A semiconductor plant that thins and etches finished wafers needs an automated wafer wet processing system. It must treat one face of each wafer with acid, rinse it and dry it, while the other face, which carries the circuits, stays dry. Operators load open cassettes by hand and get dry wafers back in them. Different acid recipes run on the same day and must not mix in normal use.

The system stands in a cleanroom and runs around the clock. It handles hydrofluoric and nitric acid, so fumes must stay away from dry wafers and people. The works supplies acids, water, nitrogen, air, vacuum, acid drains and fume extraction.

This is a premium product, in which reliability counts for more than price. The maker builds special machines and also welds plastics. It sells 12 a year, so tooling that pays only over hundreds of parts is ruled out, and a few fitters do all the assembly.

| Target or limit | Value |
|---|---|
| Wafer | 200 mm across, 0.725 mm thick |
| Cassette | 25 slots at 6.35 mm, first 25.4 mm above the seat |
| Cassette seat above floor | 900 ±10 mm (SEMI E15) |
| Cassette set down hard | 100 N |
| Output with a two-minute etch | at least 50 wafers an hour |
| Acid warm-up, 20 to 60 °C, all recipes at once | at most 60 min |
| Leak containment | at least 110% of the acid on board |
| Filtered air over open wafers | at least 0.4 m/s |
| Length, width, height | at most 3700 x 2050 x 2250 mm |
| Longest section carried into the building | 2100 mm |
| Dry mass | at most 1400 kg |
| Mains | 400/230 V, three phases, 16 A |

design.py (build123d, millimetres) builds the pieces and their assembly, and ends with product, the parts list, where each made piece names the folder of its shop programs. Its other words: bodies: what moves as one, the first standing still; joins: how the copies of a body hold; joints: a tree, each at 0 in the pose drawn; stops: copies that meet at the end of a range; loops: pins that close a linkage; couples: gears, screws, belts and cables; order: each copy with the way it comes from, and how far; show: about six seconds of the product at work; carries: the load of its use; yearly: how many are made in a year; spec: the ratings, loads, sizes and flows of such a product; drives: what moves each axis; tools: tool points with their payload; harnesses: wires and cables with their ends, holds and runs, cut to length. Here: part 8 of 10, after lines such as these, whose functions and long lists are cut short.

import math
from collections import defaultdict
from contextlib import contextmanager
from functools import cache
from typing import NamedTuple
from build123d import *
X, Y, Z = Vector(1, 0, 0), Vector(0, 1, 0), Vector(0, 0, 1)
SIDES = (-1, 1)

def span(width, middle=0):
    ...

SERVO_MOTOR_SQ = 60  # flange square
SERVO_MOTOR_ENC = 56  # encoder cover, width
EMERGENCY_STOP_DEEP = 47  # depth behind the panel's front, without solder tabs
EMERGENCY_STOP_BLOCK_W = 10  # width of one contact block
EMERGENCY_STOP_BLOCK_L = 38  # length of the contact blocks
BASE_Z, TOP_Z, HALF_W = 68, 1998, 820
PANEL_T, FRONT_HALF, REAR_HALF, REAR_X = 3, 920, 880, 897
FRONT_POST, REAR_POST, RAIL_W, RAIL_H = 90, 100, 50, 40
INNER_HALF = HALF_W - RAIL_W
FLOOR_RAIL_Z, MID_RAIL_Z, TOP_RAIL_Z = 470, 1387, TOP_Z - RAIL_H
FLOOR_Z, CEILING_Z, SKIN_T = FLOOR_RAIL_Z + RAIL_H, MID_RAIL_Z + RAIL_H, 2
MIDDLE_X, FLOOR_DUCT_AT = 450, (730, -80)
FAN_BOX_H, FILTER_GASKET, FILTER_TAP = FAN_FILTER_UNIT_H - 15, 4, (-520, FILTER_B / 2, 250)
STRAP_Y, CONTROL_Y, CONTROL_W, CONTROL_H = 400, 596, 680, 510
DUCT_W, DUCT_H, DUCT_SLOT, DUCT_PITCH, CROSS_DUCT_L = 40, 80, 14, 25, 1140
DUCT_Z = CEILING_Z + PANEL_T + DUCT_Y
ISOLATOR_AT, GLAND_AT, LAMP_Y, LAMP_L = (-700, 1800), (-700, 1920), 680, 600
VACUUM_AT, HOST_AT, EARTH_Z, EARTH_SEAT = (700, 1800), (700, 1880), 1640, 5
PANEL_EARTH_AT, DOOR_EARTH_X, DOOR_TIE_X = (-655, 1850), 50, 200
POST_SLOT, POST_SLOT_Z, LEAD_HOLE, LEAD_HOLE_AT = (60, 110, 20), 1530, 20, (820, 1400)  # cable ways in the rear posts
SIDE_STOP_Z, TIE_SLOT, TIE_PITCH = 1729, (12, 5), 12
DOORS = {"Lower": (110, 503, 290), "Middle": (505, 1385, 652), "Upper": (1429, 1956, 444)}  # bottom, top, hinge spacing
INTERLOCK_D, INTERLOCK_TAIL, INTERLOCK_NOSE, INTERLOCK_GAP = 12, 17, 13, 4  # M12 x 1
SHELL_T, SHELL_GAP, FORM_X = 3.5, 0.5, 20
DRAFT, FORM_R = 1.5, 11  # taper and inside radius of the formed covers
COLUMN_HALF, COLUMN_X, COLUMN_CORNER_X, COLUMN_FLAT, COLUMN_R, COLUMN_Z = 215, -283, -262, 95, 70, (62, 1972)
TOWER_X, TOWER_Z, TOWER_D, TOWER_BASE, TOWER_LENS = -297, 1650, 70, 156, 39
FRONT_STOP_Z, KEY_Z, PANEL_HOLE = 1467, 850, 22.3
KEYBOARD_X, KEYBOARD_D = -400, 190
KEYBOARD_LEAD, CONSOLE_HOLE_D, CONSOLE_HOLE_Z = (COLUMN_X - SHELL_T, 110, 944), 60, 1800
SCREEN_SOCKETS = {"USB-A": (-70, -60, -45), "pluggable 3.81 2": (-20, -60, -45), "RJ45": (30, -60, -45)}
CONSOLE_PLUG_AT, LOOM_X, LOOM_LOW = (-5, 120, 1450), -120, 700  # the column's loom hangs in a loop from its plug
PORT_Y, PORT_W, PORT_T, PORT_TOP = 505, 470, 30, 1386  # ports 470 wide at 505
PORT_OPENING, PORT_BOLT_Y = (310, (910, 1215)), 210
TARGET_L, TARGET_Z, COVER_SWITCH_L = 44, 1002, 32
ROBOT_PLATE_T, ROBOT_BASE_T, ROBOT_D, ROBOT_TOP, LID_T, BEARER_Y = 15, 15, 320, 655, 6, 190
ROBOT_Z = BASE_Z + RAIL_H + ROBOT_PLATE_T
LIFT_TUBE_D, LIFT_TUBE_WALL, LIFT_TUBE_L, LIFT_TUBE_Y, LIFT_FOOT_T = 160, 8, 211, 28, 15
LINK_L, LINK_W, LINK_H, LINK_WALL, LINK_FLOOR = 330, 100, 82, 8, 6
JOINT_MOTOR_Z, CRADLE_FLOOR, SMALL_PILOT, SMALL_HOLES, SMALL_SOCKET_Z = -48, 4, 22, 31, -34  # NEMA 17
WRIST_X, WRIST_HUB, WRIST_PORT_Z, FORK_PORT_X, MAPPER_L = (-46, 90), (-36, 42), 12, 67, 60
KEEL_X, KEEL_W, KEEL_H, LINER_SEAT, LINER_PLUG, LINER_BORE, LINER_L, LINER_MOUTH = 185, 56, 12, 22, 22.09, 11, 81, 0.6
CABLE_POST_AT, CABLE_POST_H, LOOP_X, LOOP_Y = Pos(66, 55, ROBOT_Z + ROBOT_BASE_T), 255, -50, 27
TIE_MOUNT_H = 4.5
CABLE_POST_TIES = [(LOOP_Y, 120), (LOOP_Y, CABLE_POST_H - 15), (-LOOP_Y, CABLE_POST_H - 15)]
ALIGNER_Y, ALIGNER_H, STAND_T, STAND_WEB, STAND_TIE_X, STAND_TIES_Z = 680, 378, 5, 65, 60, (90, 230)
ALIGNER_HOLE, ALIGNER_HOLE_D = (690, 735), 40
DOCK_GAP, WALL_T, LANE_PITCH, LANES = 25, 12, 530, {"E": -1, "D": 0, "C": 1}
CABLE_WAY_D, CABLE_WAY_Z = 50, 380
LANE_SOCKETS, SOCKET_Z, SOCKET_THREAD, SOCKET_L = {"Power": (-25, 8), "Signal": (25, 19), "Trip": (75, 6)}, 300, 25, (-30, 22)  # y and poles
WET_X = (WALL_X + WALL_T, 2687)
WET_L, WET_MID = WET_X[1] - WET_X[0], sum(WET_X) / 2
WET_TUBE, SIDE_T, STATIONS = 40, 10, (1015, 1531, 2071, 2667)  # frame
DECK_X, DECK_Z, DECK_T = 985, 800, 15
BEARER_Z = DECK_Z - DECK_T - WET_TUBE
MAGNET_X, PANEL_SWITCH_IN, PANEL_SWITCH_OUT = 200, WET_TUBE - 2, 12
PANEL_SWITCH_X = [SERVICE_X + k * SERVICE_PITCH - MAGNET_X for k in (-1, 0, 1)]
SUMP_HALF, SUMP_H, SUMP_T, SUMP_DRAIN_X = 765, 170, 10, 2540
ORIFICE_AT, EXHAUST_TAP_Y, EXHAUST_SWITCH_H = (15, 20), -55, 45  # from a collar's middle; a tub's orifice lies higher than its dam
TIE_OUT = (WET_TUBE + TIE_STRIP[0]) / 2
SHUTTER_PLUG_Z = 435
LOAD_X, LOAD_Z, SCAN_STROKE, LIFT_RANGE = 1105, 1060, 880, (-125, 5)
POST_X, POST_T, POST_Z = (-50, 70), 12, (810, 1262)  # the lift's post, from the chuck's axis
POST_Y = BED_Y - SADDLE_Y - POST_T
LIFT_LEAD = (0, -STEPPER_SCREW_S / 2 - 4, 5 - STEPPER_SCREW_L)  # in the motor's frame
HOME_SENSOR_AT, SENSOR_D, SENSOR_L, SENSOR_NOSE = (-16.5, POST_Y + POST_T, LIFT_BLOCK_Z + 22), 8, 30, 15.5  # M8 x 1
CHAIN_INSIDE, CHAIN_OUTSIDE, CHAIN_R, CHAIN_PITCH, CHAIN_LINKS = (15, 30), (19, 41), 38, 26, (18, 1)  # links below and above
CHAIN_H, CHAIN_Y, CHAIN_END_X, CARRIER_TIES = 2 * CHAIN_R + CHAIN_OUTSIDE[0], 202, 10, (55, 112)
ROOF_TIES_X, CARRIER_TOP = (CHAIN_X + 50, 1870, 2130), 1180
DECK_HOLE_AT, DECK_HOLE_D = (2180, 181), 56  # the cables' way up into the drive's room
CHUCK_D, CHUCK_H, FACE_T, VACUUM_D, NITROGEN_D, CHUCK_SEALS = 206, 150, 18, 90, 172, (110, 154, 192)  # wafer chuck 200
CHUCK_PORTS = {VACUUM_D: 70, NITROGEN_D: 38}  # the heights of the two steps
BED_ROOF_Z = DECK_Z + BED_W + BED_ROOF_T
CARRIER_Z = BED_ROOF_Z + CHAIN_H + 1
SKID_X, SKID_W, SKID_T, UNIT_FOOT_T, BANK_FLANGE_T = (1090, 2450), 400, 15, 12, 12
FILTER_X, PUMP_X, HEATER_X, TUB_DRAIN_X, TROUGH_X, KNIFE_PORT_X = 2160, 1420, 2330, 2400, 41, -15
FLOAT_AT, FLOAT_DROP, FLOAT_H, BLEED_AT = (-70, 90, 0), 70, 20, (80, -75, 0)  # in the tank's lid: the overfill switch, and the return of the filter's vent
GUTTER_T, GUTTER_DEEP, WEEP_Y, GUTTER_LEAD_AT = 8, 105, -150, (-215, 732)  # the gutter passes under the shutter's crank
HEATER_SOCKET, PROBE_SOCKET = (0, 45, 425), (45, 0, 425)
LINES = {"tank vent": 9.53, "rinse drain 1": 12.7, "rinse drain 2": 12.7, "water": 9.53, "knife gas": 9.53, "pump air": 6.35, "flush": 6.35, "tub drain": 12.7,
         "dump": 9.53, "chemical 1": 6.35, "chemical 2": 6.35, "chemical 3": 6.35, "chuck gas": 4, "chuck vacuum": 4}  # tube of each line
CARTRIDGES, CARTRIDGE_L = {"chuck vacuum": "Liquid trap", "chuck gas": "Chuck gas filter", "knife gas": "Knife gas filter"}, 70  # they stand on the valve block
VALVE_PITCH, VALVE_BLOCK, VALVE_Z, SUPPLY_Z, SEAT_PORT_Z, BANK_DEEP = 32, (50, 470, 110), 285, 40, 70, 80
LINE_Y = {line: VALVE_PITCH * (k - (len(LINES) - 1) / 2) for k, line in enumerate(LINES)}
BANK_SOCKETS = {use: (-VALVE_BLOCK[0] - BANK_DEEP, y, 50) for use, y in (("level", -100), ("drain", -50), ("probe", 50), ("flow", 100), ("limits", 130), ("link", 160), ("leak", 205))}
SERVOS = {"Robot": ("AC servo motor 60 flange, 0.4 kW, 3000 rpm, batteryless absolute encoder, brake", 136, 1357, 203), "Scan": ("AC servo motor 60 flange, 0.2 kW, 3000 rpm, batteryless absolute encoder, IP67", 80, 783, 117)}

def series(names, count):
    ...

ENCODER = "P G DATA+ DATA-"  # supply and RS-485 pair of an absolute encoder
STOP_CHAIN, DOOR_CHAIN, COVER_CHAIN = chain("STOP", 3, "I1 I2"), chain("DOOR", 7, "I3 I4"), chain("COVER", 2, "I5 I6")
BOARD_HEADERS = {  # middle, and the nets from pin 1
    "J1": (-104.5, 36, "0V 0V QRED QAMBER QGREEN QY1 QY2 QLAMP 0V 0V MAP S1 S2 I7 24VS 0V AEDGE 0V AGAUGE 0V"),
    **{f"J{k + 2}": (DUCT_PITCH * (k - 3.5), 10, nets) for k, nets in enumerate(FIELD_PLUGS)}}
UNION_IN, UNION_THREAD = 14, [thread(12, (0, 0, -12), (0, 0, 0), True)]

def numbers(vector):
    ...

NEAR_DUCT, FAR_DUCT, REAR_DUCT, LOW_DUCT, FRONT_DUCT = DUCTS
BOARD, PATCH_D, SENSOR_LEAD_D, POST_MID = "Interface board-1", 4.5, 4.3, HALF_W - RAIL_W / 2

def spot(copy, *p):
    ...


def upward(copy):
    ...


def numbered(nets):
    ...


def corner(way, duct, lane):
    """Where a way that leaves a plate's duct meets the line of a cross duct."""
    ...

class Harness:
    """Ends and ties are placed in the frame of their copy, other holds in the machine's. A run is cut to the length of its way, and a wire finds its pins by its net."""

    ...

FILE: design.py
def earth_covers():
    h = Harness("Rear panel earth", FRONT_DUCT)
    a, b = h.terminals("rail", "Mains terminals-1", "pe8", "PE"), h.end("stud", "Earth stud-3", "ring M6", "PE", (0, 0, EARTH_SEAT), upward("Earth stud-3"), Z)
    h.run(a, h.at[a] + Z * 28, h.at[b] + Z * 35, b, bend=20)
    h.wires("PE", "2.5 mm2", "", 0, a, b)

    h, y, z = Harness("Door earth", "Pawl-3"), 2 - INNER_HALF, TOP_RAIL_Z + RAIL_H / 2
    a, b = h.terminals("rail", "Mains terminals-1", "pe6", "PE"), h.end("stud", "Earth stud-5", "ring M6", "PE", (0, 0, EARTH_SEAT), upward("Earth stud-5"), Z)
    clips = [h.tape("Side rail-3", (x, y, z), X) for x in range(DOOR_TIE_X + 420, DOOR_TIE_X, -140)] + [h.node((DOOR_TIE_X, y, z), X, tie="Side rail-3")]
    h.run(a, (h.at[a].X, h.at[a].Y, z - 10), (h.at[a].X, y + 25, z - 10), *clips, bend=25)
    h.run(clips[-1], (115, y, z), (115, y - 15, h.at[b].Z + 80), h.at[b] + Z * 30, b, bend=30, slack=15)
    h.wires("PE", "2.5 mm2 flex", "", 0, a, b)

def wire_controls():
    h, blue, lanes, robot, states = Harness("Control wiring", FRONT_DUCT), "dark blue", "STO1 STO2", "ARM1 ARM2", "SAFE PORTS"
    servos = [h.socket(f"servo{k}", f"Servo drive-{k}", "safety", f"24V4 0V {robot if k == 4 else lanes}") for k in (4, 3, 2, 1)]
    near = [h.terminals("supply", "Control supply-1", "+ -", "24V 0V"), h.terminals("power", "Motor supply-1", "+ -", "48V 0M"),
            h.terminals("heaters", "Heater relay-1", "A1 A2 A3 0V", "Q1 Q2 Q3 0V"),
            h.terminals("k1", "Contactor-1", "A1 A2 21 22 13 14", "O1 0V T3 MIRROR 24VK 24VA"), h.terminals("k2", "Contactor-2", "A1 A2 21 22 13 14", "O2 0V MIRROR I8 24V6 24VK")]
    far = [h.terminals("feed", "Signal terminals-1", "+ -", "24V 0V"),
           h.terminals("ways", "Signal terminals-1", series("+ -", 6) + " -7", " ".join(f"24V{k + 1} 0V" for k in range(6)) + " 0V"),
           h.terminals("plc", "Controller-1", "24V 0V S1 S2", f"24V1 0V {states}"), h.terminals("ports", "Controller-1", series("UA 0A", 2), "24VA 0V " * 2),
           h.terminals("outputs", "Signal module-1", "Q1 Q2 Q3 0V Q4", "Q1 Q2 Q3 0V ALIVE"), h.terminals("shutters", "Shutter module-1", "24V 0V", "24VA 0V"),
           h.terminals("chains", "Safety relay-1", BOARD_HEADERS["J3"][2]),
           h.terminals("relay", "Safety relay-1", "24V 0V O3 O4 O5 O6 O1 O2 T3 I8 M1 M2", f"24V2 0V {lanes} {robot} O1 O2 T3 I8 {states}"),
           *(h.terminals(name, copy, "48V 0M 24V 0V SA SB", f"48V 0M 24V3 0V {off}") for name, copy, off in (("arm", "Arm drive-1", robot), ("lifts", "Lift drive-1", lanes))),
           h.terminals("valves", "Vacuum valves-1", "24V 0V Y1 Y2 S1 S2", "24VS 0V Y1 Y2 S1 S2"), h.terminals("gauge", "Filter gauge-1", "24V 0V OUT", "24VS 0V GAUGE"),
           h.terminals("tier", "Safety relay-1", "O7 I12", "HALT ALIVE"), h.terminals("halt", "Arm drive-1", "QS", "HALT"), h.header("J3"), h.header("J4")]
    h.cross(h.duct(NEAR_DUCT, (6, 58), *near, *servos, mouth=1), h.duct(FAR_DUCT, (8, 38), *far, mouth=-1, bend=14), (8, 60), cover="ties")
    h.wires("24V 0V", "4 mm2 flex", blue, 14, "supply", "feed")
    h.wires("48V 0M", "1.5 mm2", "violet", 8, "power", "lifts", "arm")
    for k, (amps, *loads) in enumerate(((1.4, "plc"), (0.8, "relay"), (0.7, "arm", "lifts"), (1.2, *servos), (1.4, "J4"))):
        h.wires(f"24V{k + 1} 0V", "0.5 mm2", blue, amps, "ways", *loads)
    for net, *ends in (("24V6", "ways", "k2"), ("24VK", "k2", "k1"), ("24VA", "k1", "ports"), ("0V", "ways", "ports")):
        h.wires(net, "1.5 mm2", blue, 6.3, *ends)
    h.wires("24VA 0V", "1.5 mm2", blue, 1.2, "ports", "shutters")
    for nets, *ends in (("0V", "ways", "k2", "k1"), (lanes, "relay", "lifts", *servos[1:]), (robot, "relay", "arm", servos[0]), (states, "relay", "plc"),
                        ("O1 T3", "relay", "k1"), ("O2 I8", "relay", "k2"), ("MIRROR", "k1", "k2"), ("ALIVE", "outputs", "tier"), ("HALT", "tier", "halt"),
                        ("Q1 Q2 Q3 0V", "outputs", "heaters"), (BOARD_HEADERS["J3"][2], "J3", "chains"), ("24VS 0V Y1 Y2 S1 S2", "J4", "valves"), ("24VS 0V GAUGE", "J4", "gauge")):
        h.wires(nets, "0.5 mm2", blue, 0.2, *ends)

    h = Harness("Ribbon", FRONT_DUCT)
    a, b = h.header("J1"), h.socket("module", "Signal module-1", 0, BOARD_HEADERS["J1"][2])
    for end, s in ((a, 1), (b, -1)):
        h.data["ends"][end]["exit"] = numbers(Z * s)
    h.run(a, h.at[a] + Z * 15, (h.at[a].X, h.at[b].Y, h.at[a].Z + 70), b, bend=20)
    h.data["cables"].append({"kind": "ribbon 20-way", "from": a, "to": b, "amps": 0.1})


def wire_bus():
    def patch(name, a, b, kind="Cat6 slim patch cable"):
        h = Harness(name, FRONT_DUCT)
        ends = [h.socket(end, *place) if len(place) == 2 else h.end(end, *place) for end, place in (("a", a), ("b", b))]
        h.cable(kind, *ends, d=PATCH_D)
        return h

    h = patch("Bus to arm drive", ("Controller-1", 1), ("Arm drive-1", 1))
    h.run(*h.duct(FAR_DUCT, (0, 60), h.angled("a", -Z), h.angled("b", Z), bend=20), bend=22)
    h = patch("Bus to servo drive 4", ("Lift drive-1", 0), ("Servo drive-4", "bus in"))
    h.cross(h.duct(NEAR_DUCT, (0, 70), "b", mouth=1, bend=25), h.duct(FAR_DUCT, (0, 60), h.angled("a", Z), mouth=-1, bend=16), (-10, 20), slack=-25)
    links = [("lift drive", ("Arm drive-1", 0), ("Lift drive-1", 1))] + [(f"servo drive {k}", (f"Servo drive-{k + 1}", "bus out"), (f"Servo drive-{k}", "bus in")) for k in (3, 2, 1)]
    for name, *ends in links:
        h = patch(f"Bus to {name}", *ends)
        h.run("a", *(h.at[end] + h.out[end] * 35 for end in "ab"), "b", bend=28)

    h = patch("Host link", ("Controller-1", 0), ("Host socket-1", "lead", "", (0, 0, -UNION_IN), -Z))
    way = h.duct(FAR_DUCT, (10, 70), "a", mouth=-1, bend=25)
    h.run(*way, way[-1] + X * 60, h.at["b"] - X * 60, "b", bend=30)

    h = patch("Screen link", ("Controller-1", 2), ("Monitor-1", "RJ45", "", SCREEN_SOCKETS["RJ45"], -Z, X))
    h.run(into_column(h, (10, 70), ["a"], (10, 60), -12, PATCH_D), (-10, -12, 1560), (-20, -130, 1300), *((x, -130, LOOM_LOW + 100) for x in (-20, -110)),
          (-90, -110, h.at["b"].Z - 60), h.at["b"] + h.out["b"] * 50, "b", bend=40)  # a loop, so that the column can stand aside


def into_column(h, lane, ends, front_lane, y, d, **more):
    """From the control plate along the front panel and through it, to a hold on its face."""
    way, hold = h.duct(FAR_DUCT, lane, *ends, mouth=1, bend=23), h.tape("Front panel-1", (-d / 2, y, CONSOLE_HOLE_Z - 150), Z)
    along = [spot(FRONT_DUCT, x, *front_lane) for x in (CROSS_DUCT_L / 2, 130)]
    return h.run(*way, corner(way, FRONT_DUCT, front_lane), *along, (DUCT_H + 35, 50 + y, along[1].Z), (DUCT_H + 10, y, CONSOLE_HOLE_Z), (-35, y, CONSOLE_HOLE_Z),
                 h.at[hold] + (-3, 0, 40), hold, bend=30, **more)


def contact_block(h, name, copy, nets):
    screws = [Vector(x, y, -EMERGENCY_STOP_DEEP) for x in span(EMERGENCY_STOP_BLOCK_W) for y in span(EMERGENCY_STOP_BLOCK_L - 10)]
    return h.clamps(name, copy, numbered(nets), screws[:len(nets.split())], -Z)


def wire_console():
    """The column is wired on the bench. Its loom has one plug, and a loop that lets it stand 500 in front of its place."""
    leads = {"key": ("T1 I7", "2x0.25", 0.02), "screen": ("24V8 0V", "2x0.5", 1), "reset": ("T6 I11", "2x0.25", 0.02),
             "stop": (STOP_CHAIN[2], "4x0.25", 0.02), "tower": ("24VS RED AMBER GREEN", "4x0.25", 0.13)}
    pins, (_, y, z) = " ".join(nets for nets, _, _ in leads.values()), CONSOLE_PLUG_AT
    h = Harness("Console", FRONT_DUCT)
    h.end("plug", "Front panel-1", "Micro-Fit 2x7", pins, CONSOLE_PLUG_AT, Z, Y, mates="Column loom.plug")
    sources = {"screen": h.terminals("way", "Signal terminals-1", "+8 -8", leads["screen"][0]), "reset": h.terminals("relay", "Safety relay-1", leads["reset"][0])}
    hold = into_column(h, (0, 45), [h.header("J10"), *sources.values()], (-5, 50), 8, 13, cover="ties")
    h.run(hold, h.at[hold] - Z * 45, (-8, y, z + 65), "plug", bend=35, cover="ties")
    for end, (nets, kind, amps) in leads.items():
        h.cable(f"{kind} cable", sources.get(end, "J10"), "plug", amps, nets)

    h, wall = Harness("Column loom", "Key switch contacts-1"), COLUMN_HALF - SHELL_T + LOOM_X * math.tan(math.radians(DRAFT))
    h.end("plug", "Front panel-1", "Micro-Fit 2x7", pins, CONSOLE_PLUG_AT, -Z, Y, mates="Console.plug", after="@column")
    h.end("tower", "Tower base-1", "lead", leads["tower"][0], (0, 0, -13), -Z)
    h.end("screen", "Monitor-1", "pluggable 3.81 2", leads["screen"][0], SCREEN_SOCKETS["pluggable 3.81 2"], -Z, X)
    contact_block(h, "stop", "Stop button contacts-3", leads["stop"][0])
    contact_block(h, "key", "Key switch contacts-1", leads["key"][0])
    contact_block(h, "reset", "Reset contacts-1", leads["reset"][0])
    clips = [h.tape("Column-1", (LOOM_X, wall - r, height), Z) for r, height in ((6, KEY_Z - 60), (5.5, 1070), (5, FRONT_STOP_Z - 150), (4, FRONT_STOP_Z - 70), (2.5, TOWER_Z - 130))]
    h.run("plug", (-12, y, z - 80), (-20, y, LOOM_LOW), (LOOM_X, wall - 6, LOOM_LOW), clips[0], bend=60, cover="ties")
    h.run(*clips)
    for clip, (end, (_, kind, amps)) in zip(clips, leads.items()):
        h.run(clip, h.at[clip] + (0, -6, 55), h.at[end] + h.out[end] * 50, end, bend=30, slack=5)
        h.cable(f"{kind} cable", "plug", end, amps)

    h = Harness("Keyboard lead", "Keyboard-1")
    h.end("keyboard", "Keyboard-1", "lead", "", (KEYBOARD_D / 2, KEYBOARD_LEAD[1], 24), X)
    h.end("screen", "Monitor-1", "USB-A", "", SCREEN_SOCKETS["USB-A"], -Z, X)
    h.run("keyboard", (-200, *KEYBOARD_LEAD[1:]), *((x, 90, LOOM_LOW + 60) for x in (-200, -70)), h.at["screen"] + h.out["screen"] * 60, "screen", bend=45)
    h.cable("USB cable", "keyboard", "screen", d=4)


def wire_guards(side, doors, port):
    """One side's three door switches, stop button, cover switch and lamp."""
    k, x, y = side > 0, LEAD_HOLE_AT[0], side * POST_MID
    h = Harness(f"{'Far' if k else 'Near'} guards", "Port header-2")
    way = h.duct(FAR_DUCT, (-8, 30 + 16 * k), h.header(doors), h.header(port), mouth=-1, bend=16)
    switches = [h.end(door.lower(), f"Door interlock-{3 * k + n + 1}", "lead", DOOR_CHAIN[3 * k + n], (0, 0, -INTERLOCK_TAIL), -Z) for n, door in enumerate(DOORS)]
    for end in (*switches, contact_block(h, "stop", f"Stop button contacts-{k + 1}", STOP_CHAIN[k])):
        h.cable("4x0.25 cable", doors, end, 0.02)
    h.cable("4x0.25 cable", port, h.end("cover", f"Cover switch-{2 - k}", "lead", COVER_CHAIN[k], (0, 6, COVER_SWITCH_L - 5), Y), 0.02)
    h.cable("2x0.25 cable", port, h.end("lamp", f"Cabinet lamp-{k + 1}", "lead", "24V5 LAMP", (LAMP_L / 2 - 20, 0, -12), X), 0.5)
    h.threaded("stop")

    lower, middle, upper = switches
    pair, joint = h.in_post(side, x, h.at[middle].Z + 140)
    for end, turn in ((lower, (x + 55, y)), (middle, (x + 40, side * (INNER_HALF + 8)))):
        h.run(end, (*turn, h.at[end].Z), (*turn, h.at[end].Z + 45), pair, bend=30, slack=4)
    fork = h.node((x + 12, side * 690, DUCT_Z - 8), Y)
    h.run(pair, joint, (x + 12, y, POST_SLOT_Z - 30), (x + 12, side * 735, POST_SLOT_Z + 30), (x + 12, side * 735, DUCT_Z - 8), fork, bend=25, cover="spiral")
    h.run(upper, (x + 62, y, h.at[upper].Z), (x + 62, y, min(h.at[upper].Z, SIDE_STOP_Z) - 45), joint, bend=25, slack=8)
    h.run("stop", h.at["stop"] - Y * (side * 20), h.at[fork] + Y * (side * 25), fork)
    across = [] if k else [spot(REAR_DUCT, along, -8, 40) for along in span(CROSS_DUCT_L + 40)]
    h.run(*way, corner(way, REAR_DUCT, (-8, 40 + 25 * k)), *across, fork, bend=25, cover="ties")

    edge, z, rail = side * PORT_Y - PORT_OPENING[0] / 2, LEAD_HOLE_AT[1], side * (INNER_HALF - 2.5)
    wall = [h.tape("Front panel-1", (PANEL_T + 2.5, edge - 18, height), Z) for height in (1120, 1280)]
    beam = [h.tape(f"Side rail-{3 * k + 2}", (along, rail, z), X) for along in (130, 400, 670)]
    both = h.node((x - 45, side * 735, z), X)
    h.run("cover", h.tape(f"Port plate-{2 - k}", (-PORT_T / 2, edge + 2.5, TARGET_Z), X), (30, edge + 2.5, TARGET_Z), (12, edge - 18, 1080), *wall, (10, edge - 18, 1310), (65, edge - 18, 1360),
          (60, edge - 18, z), h.tape("Cross rail-5", (PANEL_T + RAIL_W + 2.5, side * 715, z), Y), (PANEL_T + RAIL_W + 4, rail - side * 2, z), *beam, both, bend=20)
    h.run("lamp", h.at["lamp"] + X * 15, h.at[both] - X * 15, both, slack=3)
    h.run(both, (x, side * 735, z), (x, y, z), joint, bend=22, cover="sleeve")


def under_robot(h, side, start, lane, y, d, rise):
    """From a breakout low in a rear post along the low duct and under the robot's plate. Gives the way on, up through its base at rise."""
    x, post, _ = h.at[start]
    entry, turn = (spot(LOW_DUCT, -side * along, *lane) for along in (CROSS_DUCT_L / 2 + 40, 150))
    hold = h.tape("Robot plate-1", (MIDDLE_X + 165, y, ROBOT_Z - ROBOT_PLATE_T - d / 2), X)
    h.run(start, (x, post, CABLE_WAY_Z), (x, side * 700, CABLE_WAY_Z - 5), entry, turn, (765, side * 110, CABLE_WAY_Z), (745, y, CABLE_WAY_Z - 80),
          (745, y, h.at[hold].Z - 6), hold, bend=50, cover="spiral")
    return hold, (MIDDLE_X + 80, y, BASE_Z + 8), (MIDDLE_X + rise[0], rise[1], BASE_Z + 8)


SERVO_LEADS = {"motor": ("U V W PE BRAKE+ BRAKE-", 0.5), "encoder": ("5V GND DATA+ DATA-", 0.14)}


def servo_nets(which, drive):
    return " ".join(net if net == "PE" else f"{net}/{drive}" for net in SERVO_LEADS[which][0].split() if drive == 4 or "BRAKE" not in net)


def servo_cable(h, which, drive, amps, a, b):
    nets = servo_nets(which, drive)
    h.cable(f"{len(nets.split())}x{SERVO_LEADS[which][1]} screened cable", a, b, amps if which == "motor" else 0.1, nets)


def servo_plugs(h, drive):
    return [h.socket(f"{which} plug {drive}", f"Servo drive-{drive}", which, servo_nets(which, drive)) for which in SERVO_LEADS]


def servo_leads(h, drive, motor, across, out):
    """They leave the motor's two plug bases at across."""
    length = SERVOS[motor.split()[0]][1]
    return [h.end(which, motor, "lead", servo_nets(which, drive), (*across, z), out) for which, z in zip(SERVO_LEADS, (-0.55 * length, 0.45 * SERVO_MOTOR_ENC - length))]


def wire_robot_lift():
    h, low = Harness("Robot lift", FRONT_DUCT), CEILING_Z + PANEL_T + 6
    plugs, leads = servo_plugs(h, 4), servo_leads(h, 4, "Robot motor-1", (0, 0.65 * SERVO_MOTOR_SQ), Y)
    for plug, lead in zip(plugs, leads):
        servo_cable(h, lead, 4, 2.8, plug, lead)
    rest, post = h.tape("Ceiling-1", (720, -712, low), X), h.in_post(-1, 862, FLOOR_Z)
    for end in plugs:
        h.run(end, (h.at[end].X, h.at[end].Y, low), rest, bend=48)
    h.run(rest, (780, -712, low), (860, -630, low + 20), (862, -630, POST_SLOT_Z + 30), (862, -POST_MID, POST_SLOT_Z + 30), post[1], bend=45, cover="spiral")
    h.run(*post, cover="ties")
    way = under_robot(h, -1, post[0], (-8, 50), -14, 12, (0, 0))
    for end, y, bend in zip(leads, (0, -10), (40, 34)):
        h.run(*way[:2], (MIDDLE_X, y, BASE_Z + 8), (MIDDLE_X, y, h.at[end].Z), end, bend=bend)


def axis_nets(names, *axes):
    return " ".join(f"{name}{axis}" for axis in axes for name in names.split())


def wire_robot():
    """Screened cables as far as the cable post; from there, loose PTFE wires that bear the joints' twist."""
    power, signals, sensor = axis_nets("U V W", 1, 2, 3), axis_nets(ENCODER, 1, 2, 3), "24VS 0V MAP"
    ties = [(-5, y, z) for y, z in CABLE_POST_TIES]
    plug, union = Vector(-6.5, LOOP_Y, 180), Vector(-2.5, 0, 180)

    def motor(name, copy, axis, **more):
        return h.end(name, copy, "JST PH 8", axis_nets(f"U V W {ENCODER}", axis), (21, 0, SMALL_SOCKET_Z), X, Y, fitted_in_place=True, **more)

    h = Harness("Robot trunk", FRONT_DUCT)
    ends = [h.header("J5"), h.terminals("signals", "Arm drive-1", series(ENCODER, 4)), h.terminals("power", "Arm drive-1", series("U V W", 4))]
    _, y, z = spot(FAR_DUCT, 0, -DUCT_W / 2 - 9, 45)
    under = [h.tape(FAR_DUCT, (412.5, y, z + 5), X), *(h.tape(FAR_DUCT, (x, y, z), X) for x in (*(h.at[end].X + 55 for end in ends[1:]), 737.5))]
    joint, post = h.node((862, 700, 1625), Z), h.in_post(1, 862, FLOOR_Z)
    h.run("J5", h.at["J5"] + Y * 45, (h.at["J5"].X, y + 40, z), (h.at["J5"].X + 60, y, z), under[0], bend=25, slack=10)
    h.run(*under, (855, y, z), joint, (862, 700, POST_SLOT_Z + 30), (862, POST_MID, POST_SLOT_Z - 10), post[1], bend=40, cover="spiral")
    h.run(*post, cover="ties")
    for end, hold in zip(ends[1:], under[1:]):
        h.run(end, (h.at[end].X, h.at[end].Y, z), hold, bend=45)
    for k, name in ((1, "fork valve"), (2, "aligner valve")):
        h.run(h.socket(name, "Vacuum valves-1", k), h.at[name] + Y * 30, h.at[joint] + Z * 60, joint, bend=20)
    way = under_robot(h, 1, post[0], (8, 50), 14, 14, (10, 14))
    h.end("plug", "Cable post-1", "Micro-Fit 2x12", f"{power} {signals} {sensor}", plug, -Z, Y, mates="Robot arm.plug")
    h.end("union", "Cable post-1", "fitting", "", union, -Z, mates="Robot arm.union")
    tie = h.tie("Cable post-1", (-7.5, *CABLE_POST_TIES[0]), Z)
    h.run(*way, (MIDDLE_X + 12, 16, ROBOT_Z + 25), h.at[tie] - Z * 30, tie, bend=40, cover="ties")
    h.run(tie, "plug", slack=-0.7)
    h.run(tie, "union")
    h.cable("9x0.25 screened cable", "power", "plug", 1.6, power)
    h.cable("12x0.14 screened cable", "signals", "plug", 0.05, signals)
    h.cable("3x0.14 cable", "J5", "plug", 0.02, sensor)
    h.cable("PU hose 4x2.5", "fork valve", "union", d=4)

    stand, web = "Aligner stand-1", STAND_WEB - STAND_T / 2 - 5
    low, high = (h.tie(stand, (STAND_TIE_X, web, z), Z) for z in STAND_TIES_Z)
    h.run(post[0], (855, POST_MID - 5, CABLE_WAY_Z + 20), (825, 735, CABLE_WAY_Z), (*ALIGNER_HOLE, CABLE_WAY_Z + 20),
          (*ALIGNER_HOLE, FLOOR_Z + 45), (h.at[low].X, h.at[low].Y - 2, FLOOR_Z + 45), low, high, bend=40, cover="ties")
    h.end("chuck", "Aligner motor-1", "fitting", "", (0, 0, -40), -Z)
    h.end("edge", "Edge sensor-1", "lead", "24VS 0V EDGE", (160, 0, 30), X)
    h.run(high, h.at[high] + Z * 50, spot(stand, STAND_TIE_X + 5, 0, ALIGNER_H - STAND_T + SMALL_SOCKET_Z), motor("aligner", "Aligner motor-1", 4), bend=38)
    h.run(high, h.at[high] + Z * 25, h.at["chuck"] - Z * 30, "chuck", bend=20)
    h.run(high, h.at[high] + Z * 30, spot(stand, 195, 0, ALIGNER_H - 40), spot(stand, 195, 0, ALIGNER_H + 30), "edge", bend=25)
    h.cable("3x0.2 screened cable", "power", "aligner", 1.6, axis_nets("U V W", 4))
    h.cable("4x0.14 screened cable", "signals", "aligner", 0.05, axis_nets(ENCODER, 4))
    h.cable("3x0.14 screened cable", "J5", "edge", 0.1)
    h.cable("PU hose 4x2.5", "aligner valve", "chuck", d=4)

    h = Harness("Robot arm", "Lift foot-1")
    h.end("plug", "Cable post-1", "Micro-Fit 2x12", f"{power} {signals} {sensor}", plug, Z, Y, mates="Robot trunk.plug", fitted_in_place=True)
    h.end("union", "Cable post-1", "fitting", "", union, Z, mates="Robot trunk.union")
    up, down, foot = h.tie("Cable post-1", ties[1], Z), h.tie("Cable post-1", ties[2], Z), h.tie("Tie mount-1", (0, 0, TIE_MOUNT_H + 3.5), X)
    sag = (h.at[down].X - h.at[foot].X) / 2
    h.run("union", up)
    h.run("plug", up, h.at[up] + Z * 35, h.at[down] + Z * 35, down, bend=LOOP_Y)
    h.run(down, *((h.at[tie].X, LIFT_TUBE_Y, h.at[down].Z - sag - 25) for tie in (down, foot)), foot, bend=sag, cover="braid")
    last, way, end = foot, [h.at[foot] + Z * 40], motor("m1", "Joint motor-1", 1, after="Short belt-1")
    h.run(foot, *way, h.at[end] + (0, 8, -100), h.at[end] + Y * 8, end, bend=7, cover="twisted")
    for k in (1, 2):
        link = f"Link-{k}"
        root, keel = (h.tie(f"Tie mount-{2 * k + n}", (0, 0, TIE_MOUNT_H + 3), X) for n in (0, 1))
        end = motor(f"m{k + 1}", f"Joint motor-{k + 1}", k + 1, after=f"Long belt-{k}")
        h.run(last, *way, *(spot(link, 0, 0, z) for z in (-LINER_L - 20, -LINER_L, 32)), spot(link, 35, 32, 32), root, bend=20, slack=5)
        h.run(root, spot(link, 85, 30, 35), spot(link, 80, 0, 68), end)
        last, way = h.run(root, spot(link, 100, 35, 12), spot(link, 135, 24, 10), spot(link, 158, 4, 9), keel), [spot(link, x, 0, -3) for x in (220, LINK_L - 30)]
    h.end("mapper", "Mapping sensor-1", "lead", sensor, (0, 0, -14), -Z)
    h.end("fork", "Hose barb-1", "fitting", "", (0, 0, 7), Z)
    split = h.run(last, *(spot("Wrist-1", 0, 0, z) for z in (-LINER_L - 20, -LINER_L)), h.node(spot("Wrist-1", 0, 0, 2), Z), bend=20, slack=-1)
    for end, x in (("mapper", -1), ("fork", 1)):
        h.run(split, spot("Wrist-1", 2 * x, 0, WRIST_PORT_Z + 3), end, slack=1)
    for axis in (1, 2, 3):
        h.wires(axis_nets("U V W", axis), "AWG24 PTFE", "red", 1.6, "plug", f"m{axis}")
        h.wires(axis_nets(ENCODER, axis), "AWG28 PTFE", "white", 0.05, "plug", f"m{axis}")
    h.wires(sensor, "AWG28 PTFE", "blue", 0.02, "plug", "mapper")
    h.cable("PU hose 3x2", "union", "fork", d=3)

    for name, unit, source, at, out in (("Vacuum feed", "Vacuum valves-1", "Vacuum inlet-1", (0, 0, -UNION_IN), -Z), ("Filter tap", "Filter gauge-1", "Fan box-1", FILTER_TAP, Y)):
        h = Harness(name, FRONT_DUCT)
        a, b = h.socket("unit", unit, 0), h.end("source", source, "fitting", "", at, out)
        h.run(a, h.at[a] + Y * 35, *([(810, 690, 1780), (810, h.at[b].Y, 1760)] if out == Y else []), h.at[b] + h.out[b] * 50, b, bend=25)
        h.cable("PU hose 4x2.5", a, b, d=4)


LANE_GUARDS = [4 + len(PANEL_SWITCH_X) * abs(side) for side in LANES.values()]
PANEL_LEAD_Y = {-1: -760, 1: 748}


def lane_nets(k):
    """Lane k's heater, lift motor and home sensor; and the chain through the switches of its hoods and service panels, from the socket and back."""
    first, last = (DOOR_CHAIN[6].split()[n::2] for n in (0, 1))
    links = [first, *([f"HOOD{channel}{n}" for channel in "AB"] for n in range(1, sum(LANE_GUARDS))), last][sum(LANE_GUARDS[:k - 1]):sum(LANE_GUARDS[:k]) + 1]
    return f"HEAT{k} 6N PE", axis_nets("LA LB LC LD", k), f"LP{k} 0V HOME{k}", [" ".join(pair) for pair in links]


def trip_switches(k):
    """Lane k's share of the chemical trips. The middle lane takes those of the tank bay too."""
    own = {"overfill": (f"Overfill switch-{k}", (0, 0, FLOAT_H), Z), "exhaust": (f"Exhaust switch-{k}", (0, 0, EXHAUST_SWITCH_H), Z)}
    bay = {"bay exhaust": ("Exhaust switch-4", (0, 0, EXHAUST_SWITCH_H), Z), "leak": ("Leak sensor-1", (SENSOR_L - SENSOR_NOSE, 0, 0), X)}
    return own | bay if k == 2 else own


def trip_nets(k):
    """The two channels through lane k's trip switches, from its socket and back."""
    counts = [len(trip_switches(n)) for n in (1, 2, 3)]
    return ["T4 T5", *(f"TRIPA{n} TRIPB{n}" for n in range(1, sum(counts))), "I9 I10"][sum(counts[:k - 1]):sum(counts[:k]) + 1]


def link_nets(k):
    """Logic supply, switched valve supply, return and data."""
    return f"VP{k} VA{k} VM{k} CQ{k}"


def lane_plugs(h, k, side):
    """The plugs on lane k's sockets; side -1 is the front cabinet's."""
    heater, lift, home, hoods = lane_nets(k)
    nets = {"Power": f"{servo_nets('motor', k)} {heater}", "Signal": f"{servo_nets('encoder', k)} {lift} {home} {hoods[0]} {hoods[-1]} {link_nets(k)}",
            "Trip": f"{trip_nets(k)[0]} {trip_nets(k)[-1]}"}
    return [h.end(f"{use.lower()} {k}", f"{use} socket-{k}", f"M23 {poles}", nets[use], (0, 0, SOCKET_L[side > 0]), Z * side) for use, (_, poles) in LANE_SOCKETS.items()]


def wire_lane_feeds():
    """From both plates, down both posts and along the low duct, to each lane's sockets."""
    h, low = Harness("Lane feeds", "Dock bar-2"), CEILING_Z + PANEL_T + 7
    h.terminals("relay", "Heater relay-1", series("T N E", 3), " ".join(lane_nets(k)[0] for k in (1, 2, 3)))
    h.terminals("lifts", "Lift drive-1", series("A B C D P G H", 3), " ".join(nets for k in (1, 2, 3) for nets in lane_nets(k)[1:3]))
    h.terminals("links", "Controller-1", series("X", 12), " ".join(map(link_nets, (1, 2, 3))))
    h.terminals("trips", "Safety relay-1", "T4 T5 I9 I10")
    h.header("J2")
    rests, along = [], []
    for k, rest in enumerate((490, 580, 720), 1):
        heater, lift, home, hoods = lane_nets(k)
        power, signal, trip = lane_plugs(h, k, -1)
        plugs = servo_plugs(h, k)
        rests.append(h.tape("Ceiling-1", (rest, -735, low), X))
        for end, reach in ((power, -80), (signal, 80), (trip, 0)):
            x, y, _ = h.at[end]
            if reach:
                along.append(h.node((x - 10, y + reach, CABLE_WAY_Z + 5), Y))
            h.run(along[-1], (x - 45, y, CABLE_WAY_Z + 5), (x - 45, y, SOCKET_Z), end, bend=40, slack=15)
        for plug, which, end in zip(plugs, SERVO_LEADS, (power, signal)):
            h.run(plug, (h.at[plug].X, h.at[plug].Y, low), rests[-1], bend=45)
            servo_cable(h, which, k, 1.6, plug, end)
        h.cable("3x1.5 cable", "relay", power, 6.5, heater)
        h.cable("4x0.25 screened cable", "lifts", signal, 1.7, lift)
        h.cable("3x0.14 cable", "lifts", signal, 0.02, home)
        h.cable("4x0.5 cable", "links", signal, 1.7, link_nets(k))
        h.cable("2x0.25 cable", f"signal {k - 1}" if k > 1 else "J2", signal, 0.02, hoods[0])
        h.cable("2x0.25 cable", f"trip {k - 1}" if k > 1 else "trips", trip, 0.02, trip_nets(k)[0])
    h.cable("2x0.25 cable", "J2", signal, 0.02, hoods[-1])
    h.cable("2x0.25 cable", "trips", trip, 0.02, trip_nets(k)[-1])

    posts, top = {s: h.in_post(s, 842, FLOOR_Z) for s in SIDES}, CEILING_Z + CONTROL_H - 22
    h.run("relay", h.at["relay"] + Z * 45, h.at["relay"] + (100, -8, 22), *(h.tape("Power plate-1", (along, -CONTROL_Y - 9, top), X) for along in (450, 750)), (842, -625, top), (842, -640, POST_SLOT_Z + 35),
          (842, -POST_MID, POST_SLOT_Z + 35), posts[-1][1], bend=40, cover="ties")
    h.run(*rests, (760, -735, low), (842, -650, low + 15), (842, -650, POST_SLOT_Z + 10), (842, -POST_MID, POST_SLOT_Z + 10), posts[-1][1], bend=42, cover="spiral")
    far = h.duct(FAR_DUCT, (0, 25), "lifts", "links", "trips", "J2", mouth=-1, bend=22)
    h.run(*far, (842, 630, DUCT_Z), (842, 690, POST_SLOT_Z + 40), (842, POST_MID, POST_SLOT_Z), posts[1][1], bend=42, cover="spiral")
    for s, end in zip(SIDES, (along[0], along[-1])):
        h.run(*posts[s], cover="ties")
        h.run(posts[s][0], (842, s * POST_MID, CABLE_WAY_Z), (842, s * 700, CABLE_WAY_Z), end, bend=55, cover="spiral")
    h.run(*along, cover="ties")
    h.threaded(*h.nets)


def wire_shutter(k):
    """The motor's own lead goes down the conduit, and is plugged to its feed under the floor."""
    nets, drop, lane = axis_nets("SM SN SC UP DOWN", k), spot(f"Conduit-{k}", 0, 0, 0), (-13, 20 + 6 * k)
    pair = (-5, drop.Y + 55, SHUTTER_PLUG_Z)
    h = Harness(f"Shutter lead {k}", "Dock bar-2")
    motor = h.end("motor", f"Shutter motor-{k}", "lead", nets, (-32, 0, 45), -X)
    h.cable("5x0.25 cable", h.end("plug", "Rear panel-1", "Micro-Fit 2x3", nets, pair, -Y, Z, mates=f"Shutter feed {k}.plug"), motor, 0.4)
    h.run("plug", h.at["plug"] - Y * 15, (drop.X, drop.Y, SHUTTER_PLUG_Z), drop + Z * 20, drop + (-12, 0, 60), h.at[motor] - X * 32, motor, bend=20)

    h = Harness(f"Shutter feed {k}", FRONT_DUCT)
    h.end("plug", "Rear panel-1", "Micro-Fit 2x3", nets, pair, Y, Z, mates=f"Shutter lead {k}.plug")
    h.cable("5x0.25 cable", h.terminals("module", "Shutter module-1", axis_nets("M N C U D", k), nets), "plug", 0.4)
    h.threaded("module")
    x, z = REAR_X - 40, CABLE_WAY_Z - lane[0] + 8 * k
    high, ends = h.tape("Rear panel-1", (REAR_X - 2.6, 680 + 8 * k, 1620), Z), (700, round(h.at["plug"].Y) + 50)
    clips = [h.tape("Rear panel-1", (REAR_X - 2.6, y, z + 8), Y) for y in range(*ends, -300)]
    h.run(*h.duct(FAR_DUCT, lane, "module", mouth=-1, bend=18), (h.at[high].X - 5, h.at[high].Y, DUCT_Z), high, bend=18)
    h.run(high, h.at[high] - Z * 35, (x, 745, POST_SLOT_Z + 20), (x, POST_MID, POST_SLOT_Z), (x, POST_MID, z), (x, 755, z), *clips, "plug", bend=20, slack=4)


def valve_port(k, line):
    if line in CARTRIDGES:
        return f"{CARTRIDGES[line]}-{k}", (0, 0, CARTRIDGE_L), Z
    return f"Valve block-{k}", (-VALVE_BLOCK[0] / 2, LINE_Y[line], VALVE_BLOCK[2]), Z

def wire_lane(k, letter):
    h, lane, (heater, lift, home, hoods) = Harness(f"Lane {letter}", f"@chuck {letter}"), Y * (LANE_PITCH * LANES[letter]), lane_nets(k)
    power, signal, trip = (h.angled(plug, Z) for plug in lane_plugs(h, k, 1))
    (x, y), z, roof, carrier = DECK_HOLE_AT, BEARER_Z - 9, f"Bed roof-{k}", f"Chain carrier-{k}"
    wall = h.tape(f"Slot wall-{k}", lane + (WET_X[0] + 9, 0, 490), Z)
    bearers = [h.tape(f"Deck-{k}", lane + (1250, y, DECK_Z - DECK_T - 9), X), *(h.node(lane + (STATIONS[n] + TIE_OUT, y, z), X, tie=f"Tie strip-{n}") for n in (1, 2))]
    passage = h.node(lane + (x, y, DECK_Z - 10), Z)
    for end in (power, signal, trip):
        h.run(end, h.at[end] + Z * 60, h.at[wall] - Z * 50, wall, bend=50, cover="sleeve")
    h.run(wall, h.at[wall] + Z * 45, lane + (STATIONS[0], y + 10, 680), h.at[bearers[0]] - X * 90, *bearers, lane + (x, y, z), passage, bend=50, cover="sleeve")
    h.end("heater", f"Inline heater-{k}", "M12 power 3", heater, HEATER_SOCKET, Y)
    h.run(bearers[-1], h.at[bearers[-1]] + X * 60, lane + (HEATER_X, y, h.at["heater"].Z), "heater", bend=50)
    h.cable("3x1.5 cable", power, "heater", 6.5)
    h.cable("4x0.5 cable", signal, h.end("bank", f"Valve bank-{k}", "M12 4", link_nets(k), BANK_SOCKETS["link"], -X, keyed="labels"), 1.7)
    clip = h.tape(f"Deck-{k}", lane + (HEATER_X + 40, y - 45, DECK_Z - DECK_T - 3), X)
    h.run(bearers[-1], h.at[bearers[-1]] + X * 50, h.at[clip] - X * 150, clip, h.at[clip] + X * 50, h.at["bank"] - X * 50, "bank", bend=40)
    for end, plug in zip(servo_leads(h, k, f"Scan motor-{k}", (0.15 * SERVO_MOTOR_SQ, 0.58 * SERVO_MOTOR_SQ), X), (power, signal)):
        h.run(passage, h.at[passage] + Z * 25, h.at[end] - Z * 22, end, bend=30)
        servo_cable(h, end, k, 1.6, plug, end)

    ties = [h.node(lane + (along, CHAIN_Y, BED_ROOF_Z + 6), X, tie=roof) for along in ROOF_TIES_X[::-1]]
    moving, riser = h.tie(carrier, (CARRIER_TIES[0], CHAIN_Y, CARRIER_Z - 6), -X), h.tie(carrier, (CARRIER_TIES[1], POST_Y + POST_T + SKIN_T + 5.5, CARRIER_TOP - 20), Z)
    h.data["holds"][ties[-1]]["along"], half = numbers(-X), (h.at[moving].Z - h.at[ties[-1]].Z) / 2
    h.run(passage, h.at[passage] + Z * 30, lane + (x + 25, CHAIN_Y, 870), lane + (x + 25, CHAIN_Y, BED_ROOF_Z + 10), *ties, bend=40, cover="sleeve")
    h.run(ties[-1], *((LOAD_X + CHAIN_END_X - CHAIN_PITCH - CHAIN_R, h.at[end].Y, h.at[end].Z) for end in (ties[-1], moving)), moving, bend=half, chain=True)
    h.end("lift", f"Lift motor-{k}", "lead", lift, LIFT_LEAD, -Y)
    h.end("home", f"Home sensor-{k}", "lead", home, (0, 0, SENSOR_L - SENSOR_NOSE), Z)
    h.run(moving, spot(carrier, CARRIER_TIES[1], CHAIN_Y - 8, CARRIER_Z - 8), riser, bend=35, cover="braid")
    h.run(riser, h.at[riser] + Z * 60, h.at["lift"] + (45, 55, 0), h.at["lift"] + Y * 50, "lift", bend=30)
    h.run(riser, h.at[riser] + Z * 45, h.at["home"] + Y * 30, "home", bend=20)
    h.cable("4x0.25 screened robot cable", signal, "lift", 1.7)
    h.cable("3x0.14 robot cable", signal, "home", 0.02)
    for line, d in (("chuck vacuum", VACUUM_D), ("chuck gas", NITROGEN_D)):
        a, b = h.hose(line, LINES[line], valve_port(k, line), (f"Chuck body-{k}", (d / 2, 0, CHUCK_PORTS[d]), Z))
        h.run(a, h.at[a] + Z * 70, h.at[a] + (-150, 0, 300 - CARTRIDGE_L), h.at[passage] - Z * 100, passage, bend=60)
        h.run(riser, *((h.at[end].X, h.at[end].Y, CARRIER_TOP + 120) for end in (riser, b)), b, bend=85)

    supply = f"LP{k} 0V"
    switches = [h.end(f"hood {n + 1}", f"Hood switch-{4 * k - 3 + n}", "lead", " ".join([supply, *hoods[n:n + 2]]), (0, 0, -SENSOR_L), -Z) for n in range(4)]
    h.threaded(signal, *switches)
    h.wires(supply, "AWG24 PTFE", "dark blue", 0.06, signal, *switches)
    y = WALL_T + 2.5 - LANE_PITCH / 2
    rise = h.tape(f"Tub wall-{2 * k - 1}", lane + (h.at[switches[0]].X, y, 850), Z)
    clips = [h.tape(f"Tub wall-{2 * k - 1}", lane + (along, y, 915), X) for along in (1040, 1400, WET_MID - 70, 2040, 2330, WET_X[1] - 80)]
    hole = lane + (DECK_X, *GUTTER_LEAD_AT)
    h.run(wall, h.at[wall] + Z * 40, hole + (28, 0, -60), hole + X * 28, hole - X * 34, rise, h.at[rise] + Z * 65, *clips, bend=24, cover="sleeve")
    for end, hold in zip(switches, (rise, clips[2], clips[2], clips[-1])):
        h.run(end, h.at[end] + h.out[end] * 30, hold, bend=20, cover="sleeve")
    trips, report = trip_nets(k), series("LEAK", 3)
    for n, (end, (copy, at, out)) in enumerate(trip_switches(k).items()):
        h.end(end, copy, "lead", " ".join(trips[n:n + 2] + [report] * (end == "leak")), at, out)
    h.threaded(trip, "exhaust")
    h.run("overfill", h.at["overfill"] + Z * 100, h.at[bearers[1]] + (70, -10, -10), bearers[1], bend=30, cover="sleeve")
    h.run("exhaust", h.at["exhaust"] - X * 50, h.at[clips[-2]] + (90, 10, 0), clips[-2], bend=30, cover="sleeve")
    if "leak" in h.nets:
        h.end("report", f"Valve bank-{k}", "M12 4", report, BANK_SOCKETS["leak"], -X, keyed="labels")
        floor = h.tape("Sump floor-1", (SKID_X[1] + 70, 120, BASE_Z + WET_TUBE + SUMP_T + 2.5), Y)
        h.run("bay exhaust", h.at["bay exhaust"] - X * 120, h.at[clip] + (60, 20, -15), clip, bend=30, cover="sleeve")
        h.run("leak", h.at["leak"] + X * 55, floor, h.at[floor] + (0, 40, 3), h.at[floor] + (-30, 120, 110), h.at[clip] + (60, 105, -120), h.at[clip] + (50, 10, -15), clip,
              bend=30, slack=-10, cover="sleeve")
        h.run(floor, h.at[floor] + Y * 70, h.at["report"] - (45, 0, 100), h.at["report"] - X * 45, "report", bend=25, cover="sleeve")
        h.wires(report, "AWG24 PTFE", "dark blue", 0.02, "report", "leak")
    for nets, a, b in zip(trips, (trip, *trip_switches(k)), (*trip_switches(k), trip)):
        h.wires(nets, "AWG24 PTFE", "orange", 0.02, a, b)

    if side := LANES[letter]:
        y, z = PANEL_LEAD_Y[side], BEARER_Z - 2.5
        clips = [h.tape(f"Deck bearer-{n + 1}", (station, y, z), X) for n, station in enumerate(STATIONS[:3])]
        h.run(wall, h.at[wall] + Z * 25, (WET_X[0] + 25, y - 15 * side, 600), (DECK_X + 5, y, 680), (DECK_X + 5, y, z), *clips, bend=20, cover="sleeve")
        for n, clip in enumerate(clips):
            end = h.end(f"panel {n + 1}", f"Panel switch-{3 * (side > 0) + n + 1}", "lead", " ".join(hoods[n + 4:n + 6]), (0, 0, PANEL_SWITCH_OUT), Z)
            h.run(end, h.at[end] + h.out[end] * 30, h.at[end] + h.out[end] * 30 - Z * 28, h.at[clip] + X * 25, clip, bend=12, cover="sleeve")
            switches.append(end)
    for nets, a, b in zip(hoods, (signal, *switches), (*switches, signal)):
        h.wires(nets, "AWG24 PTFE", "yellow", 0.02, a, b)
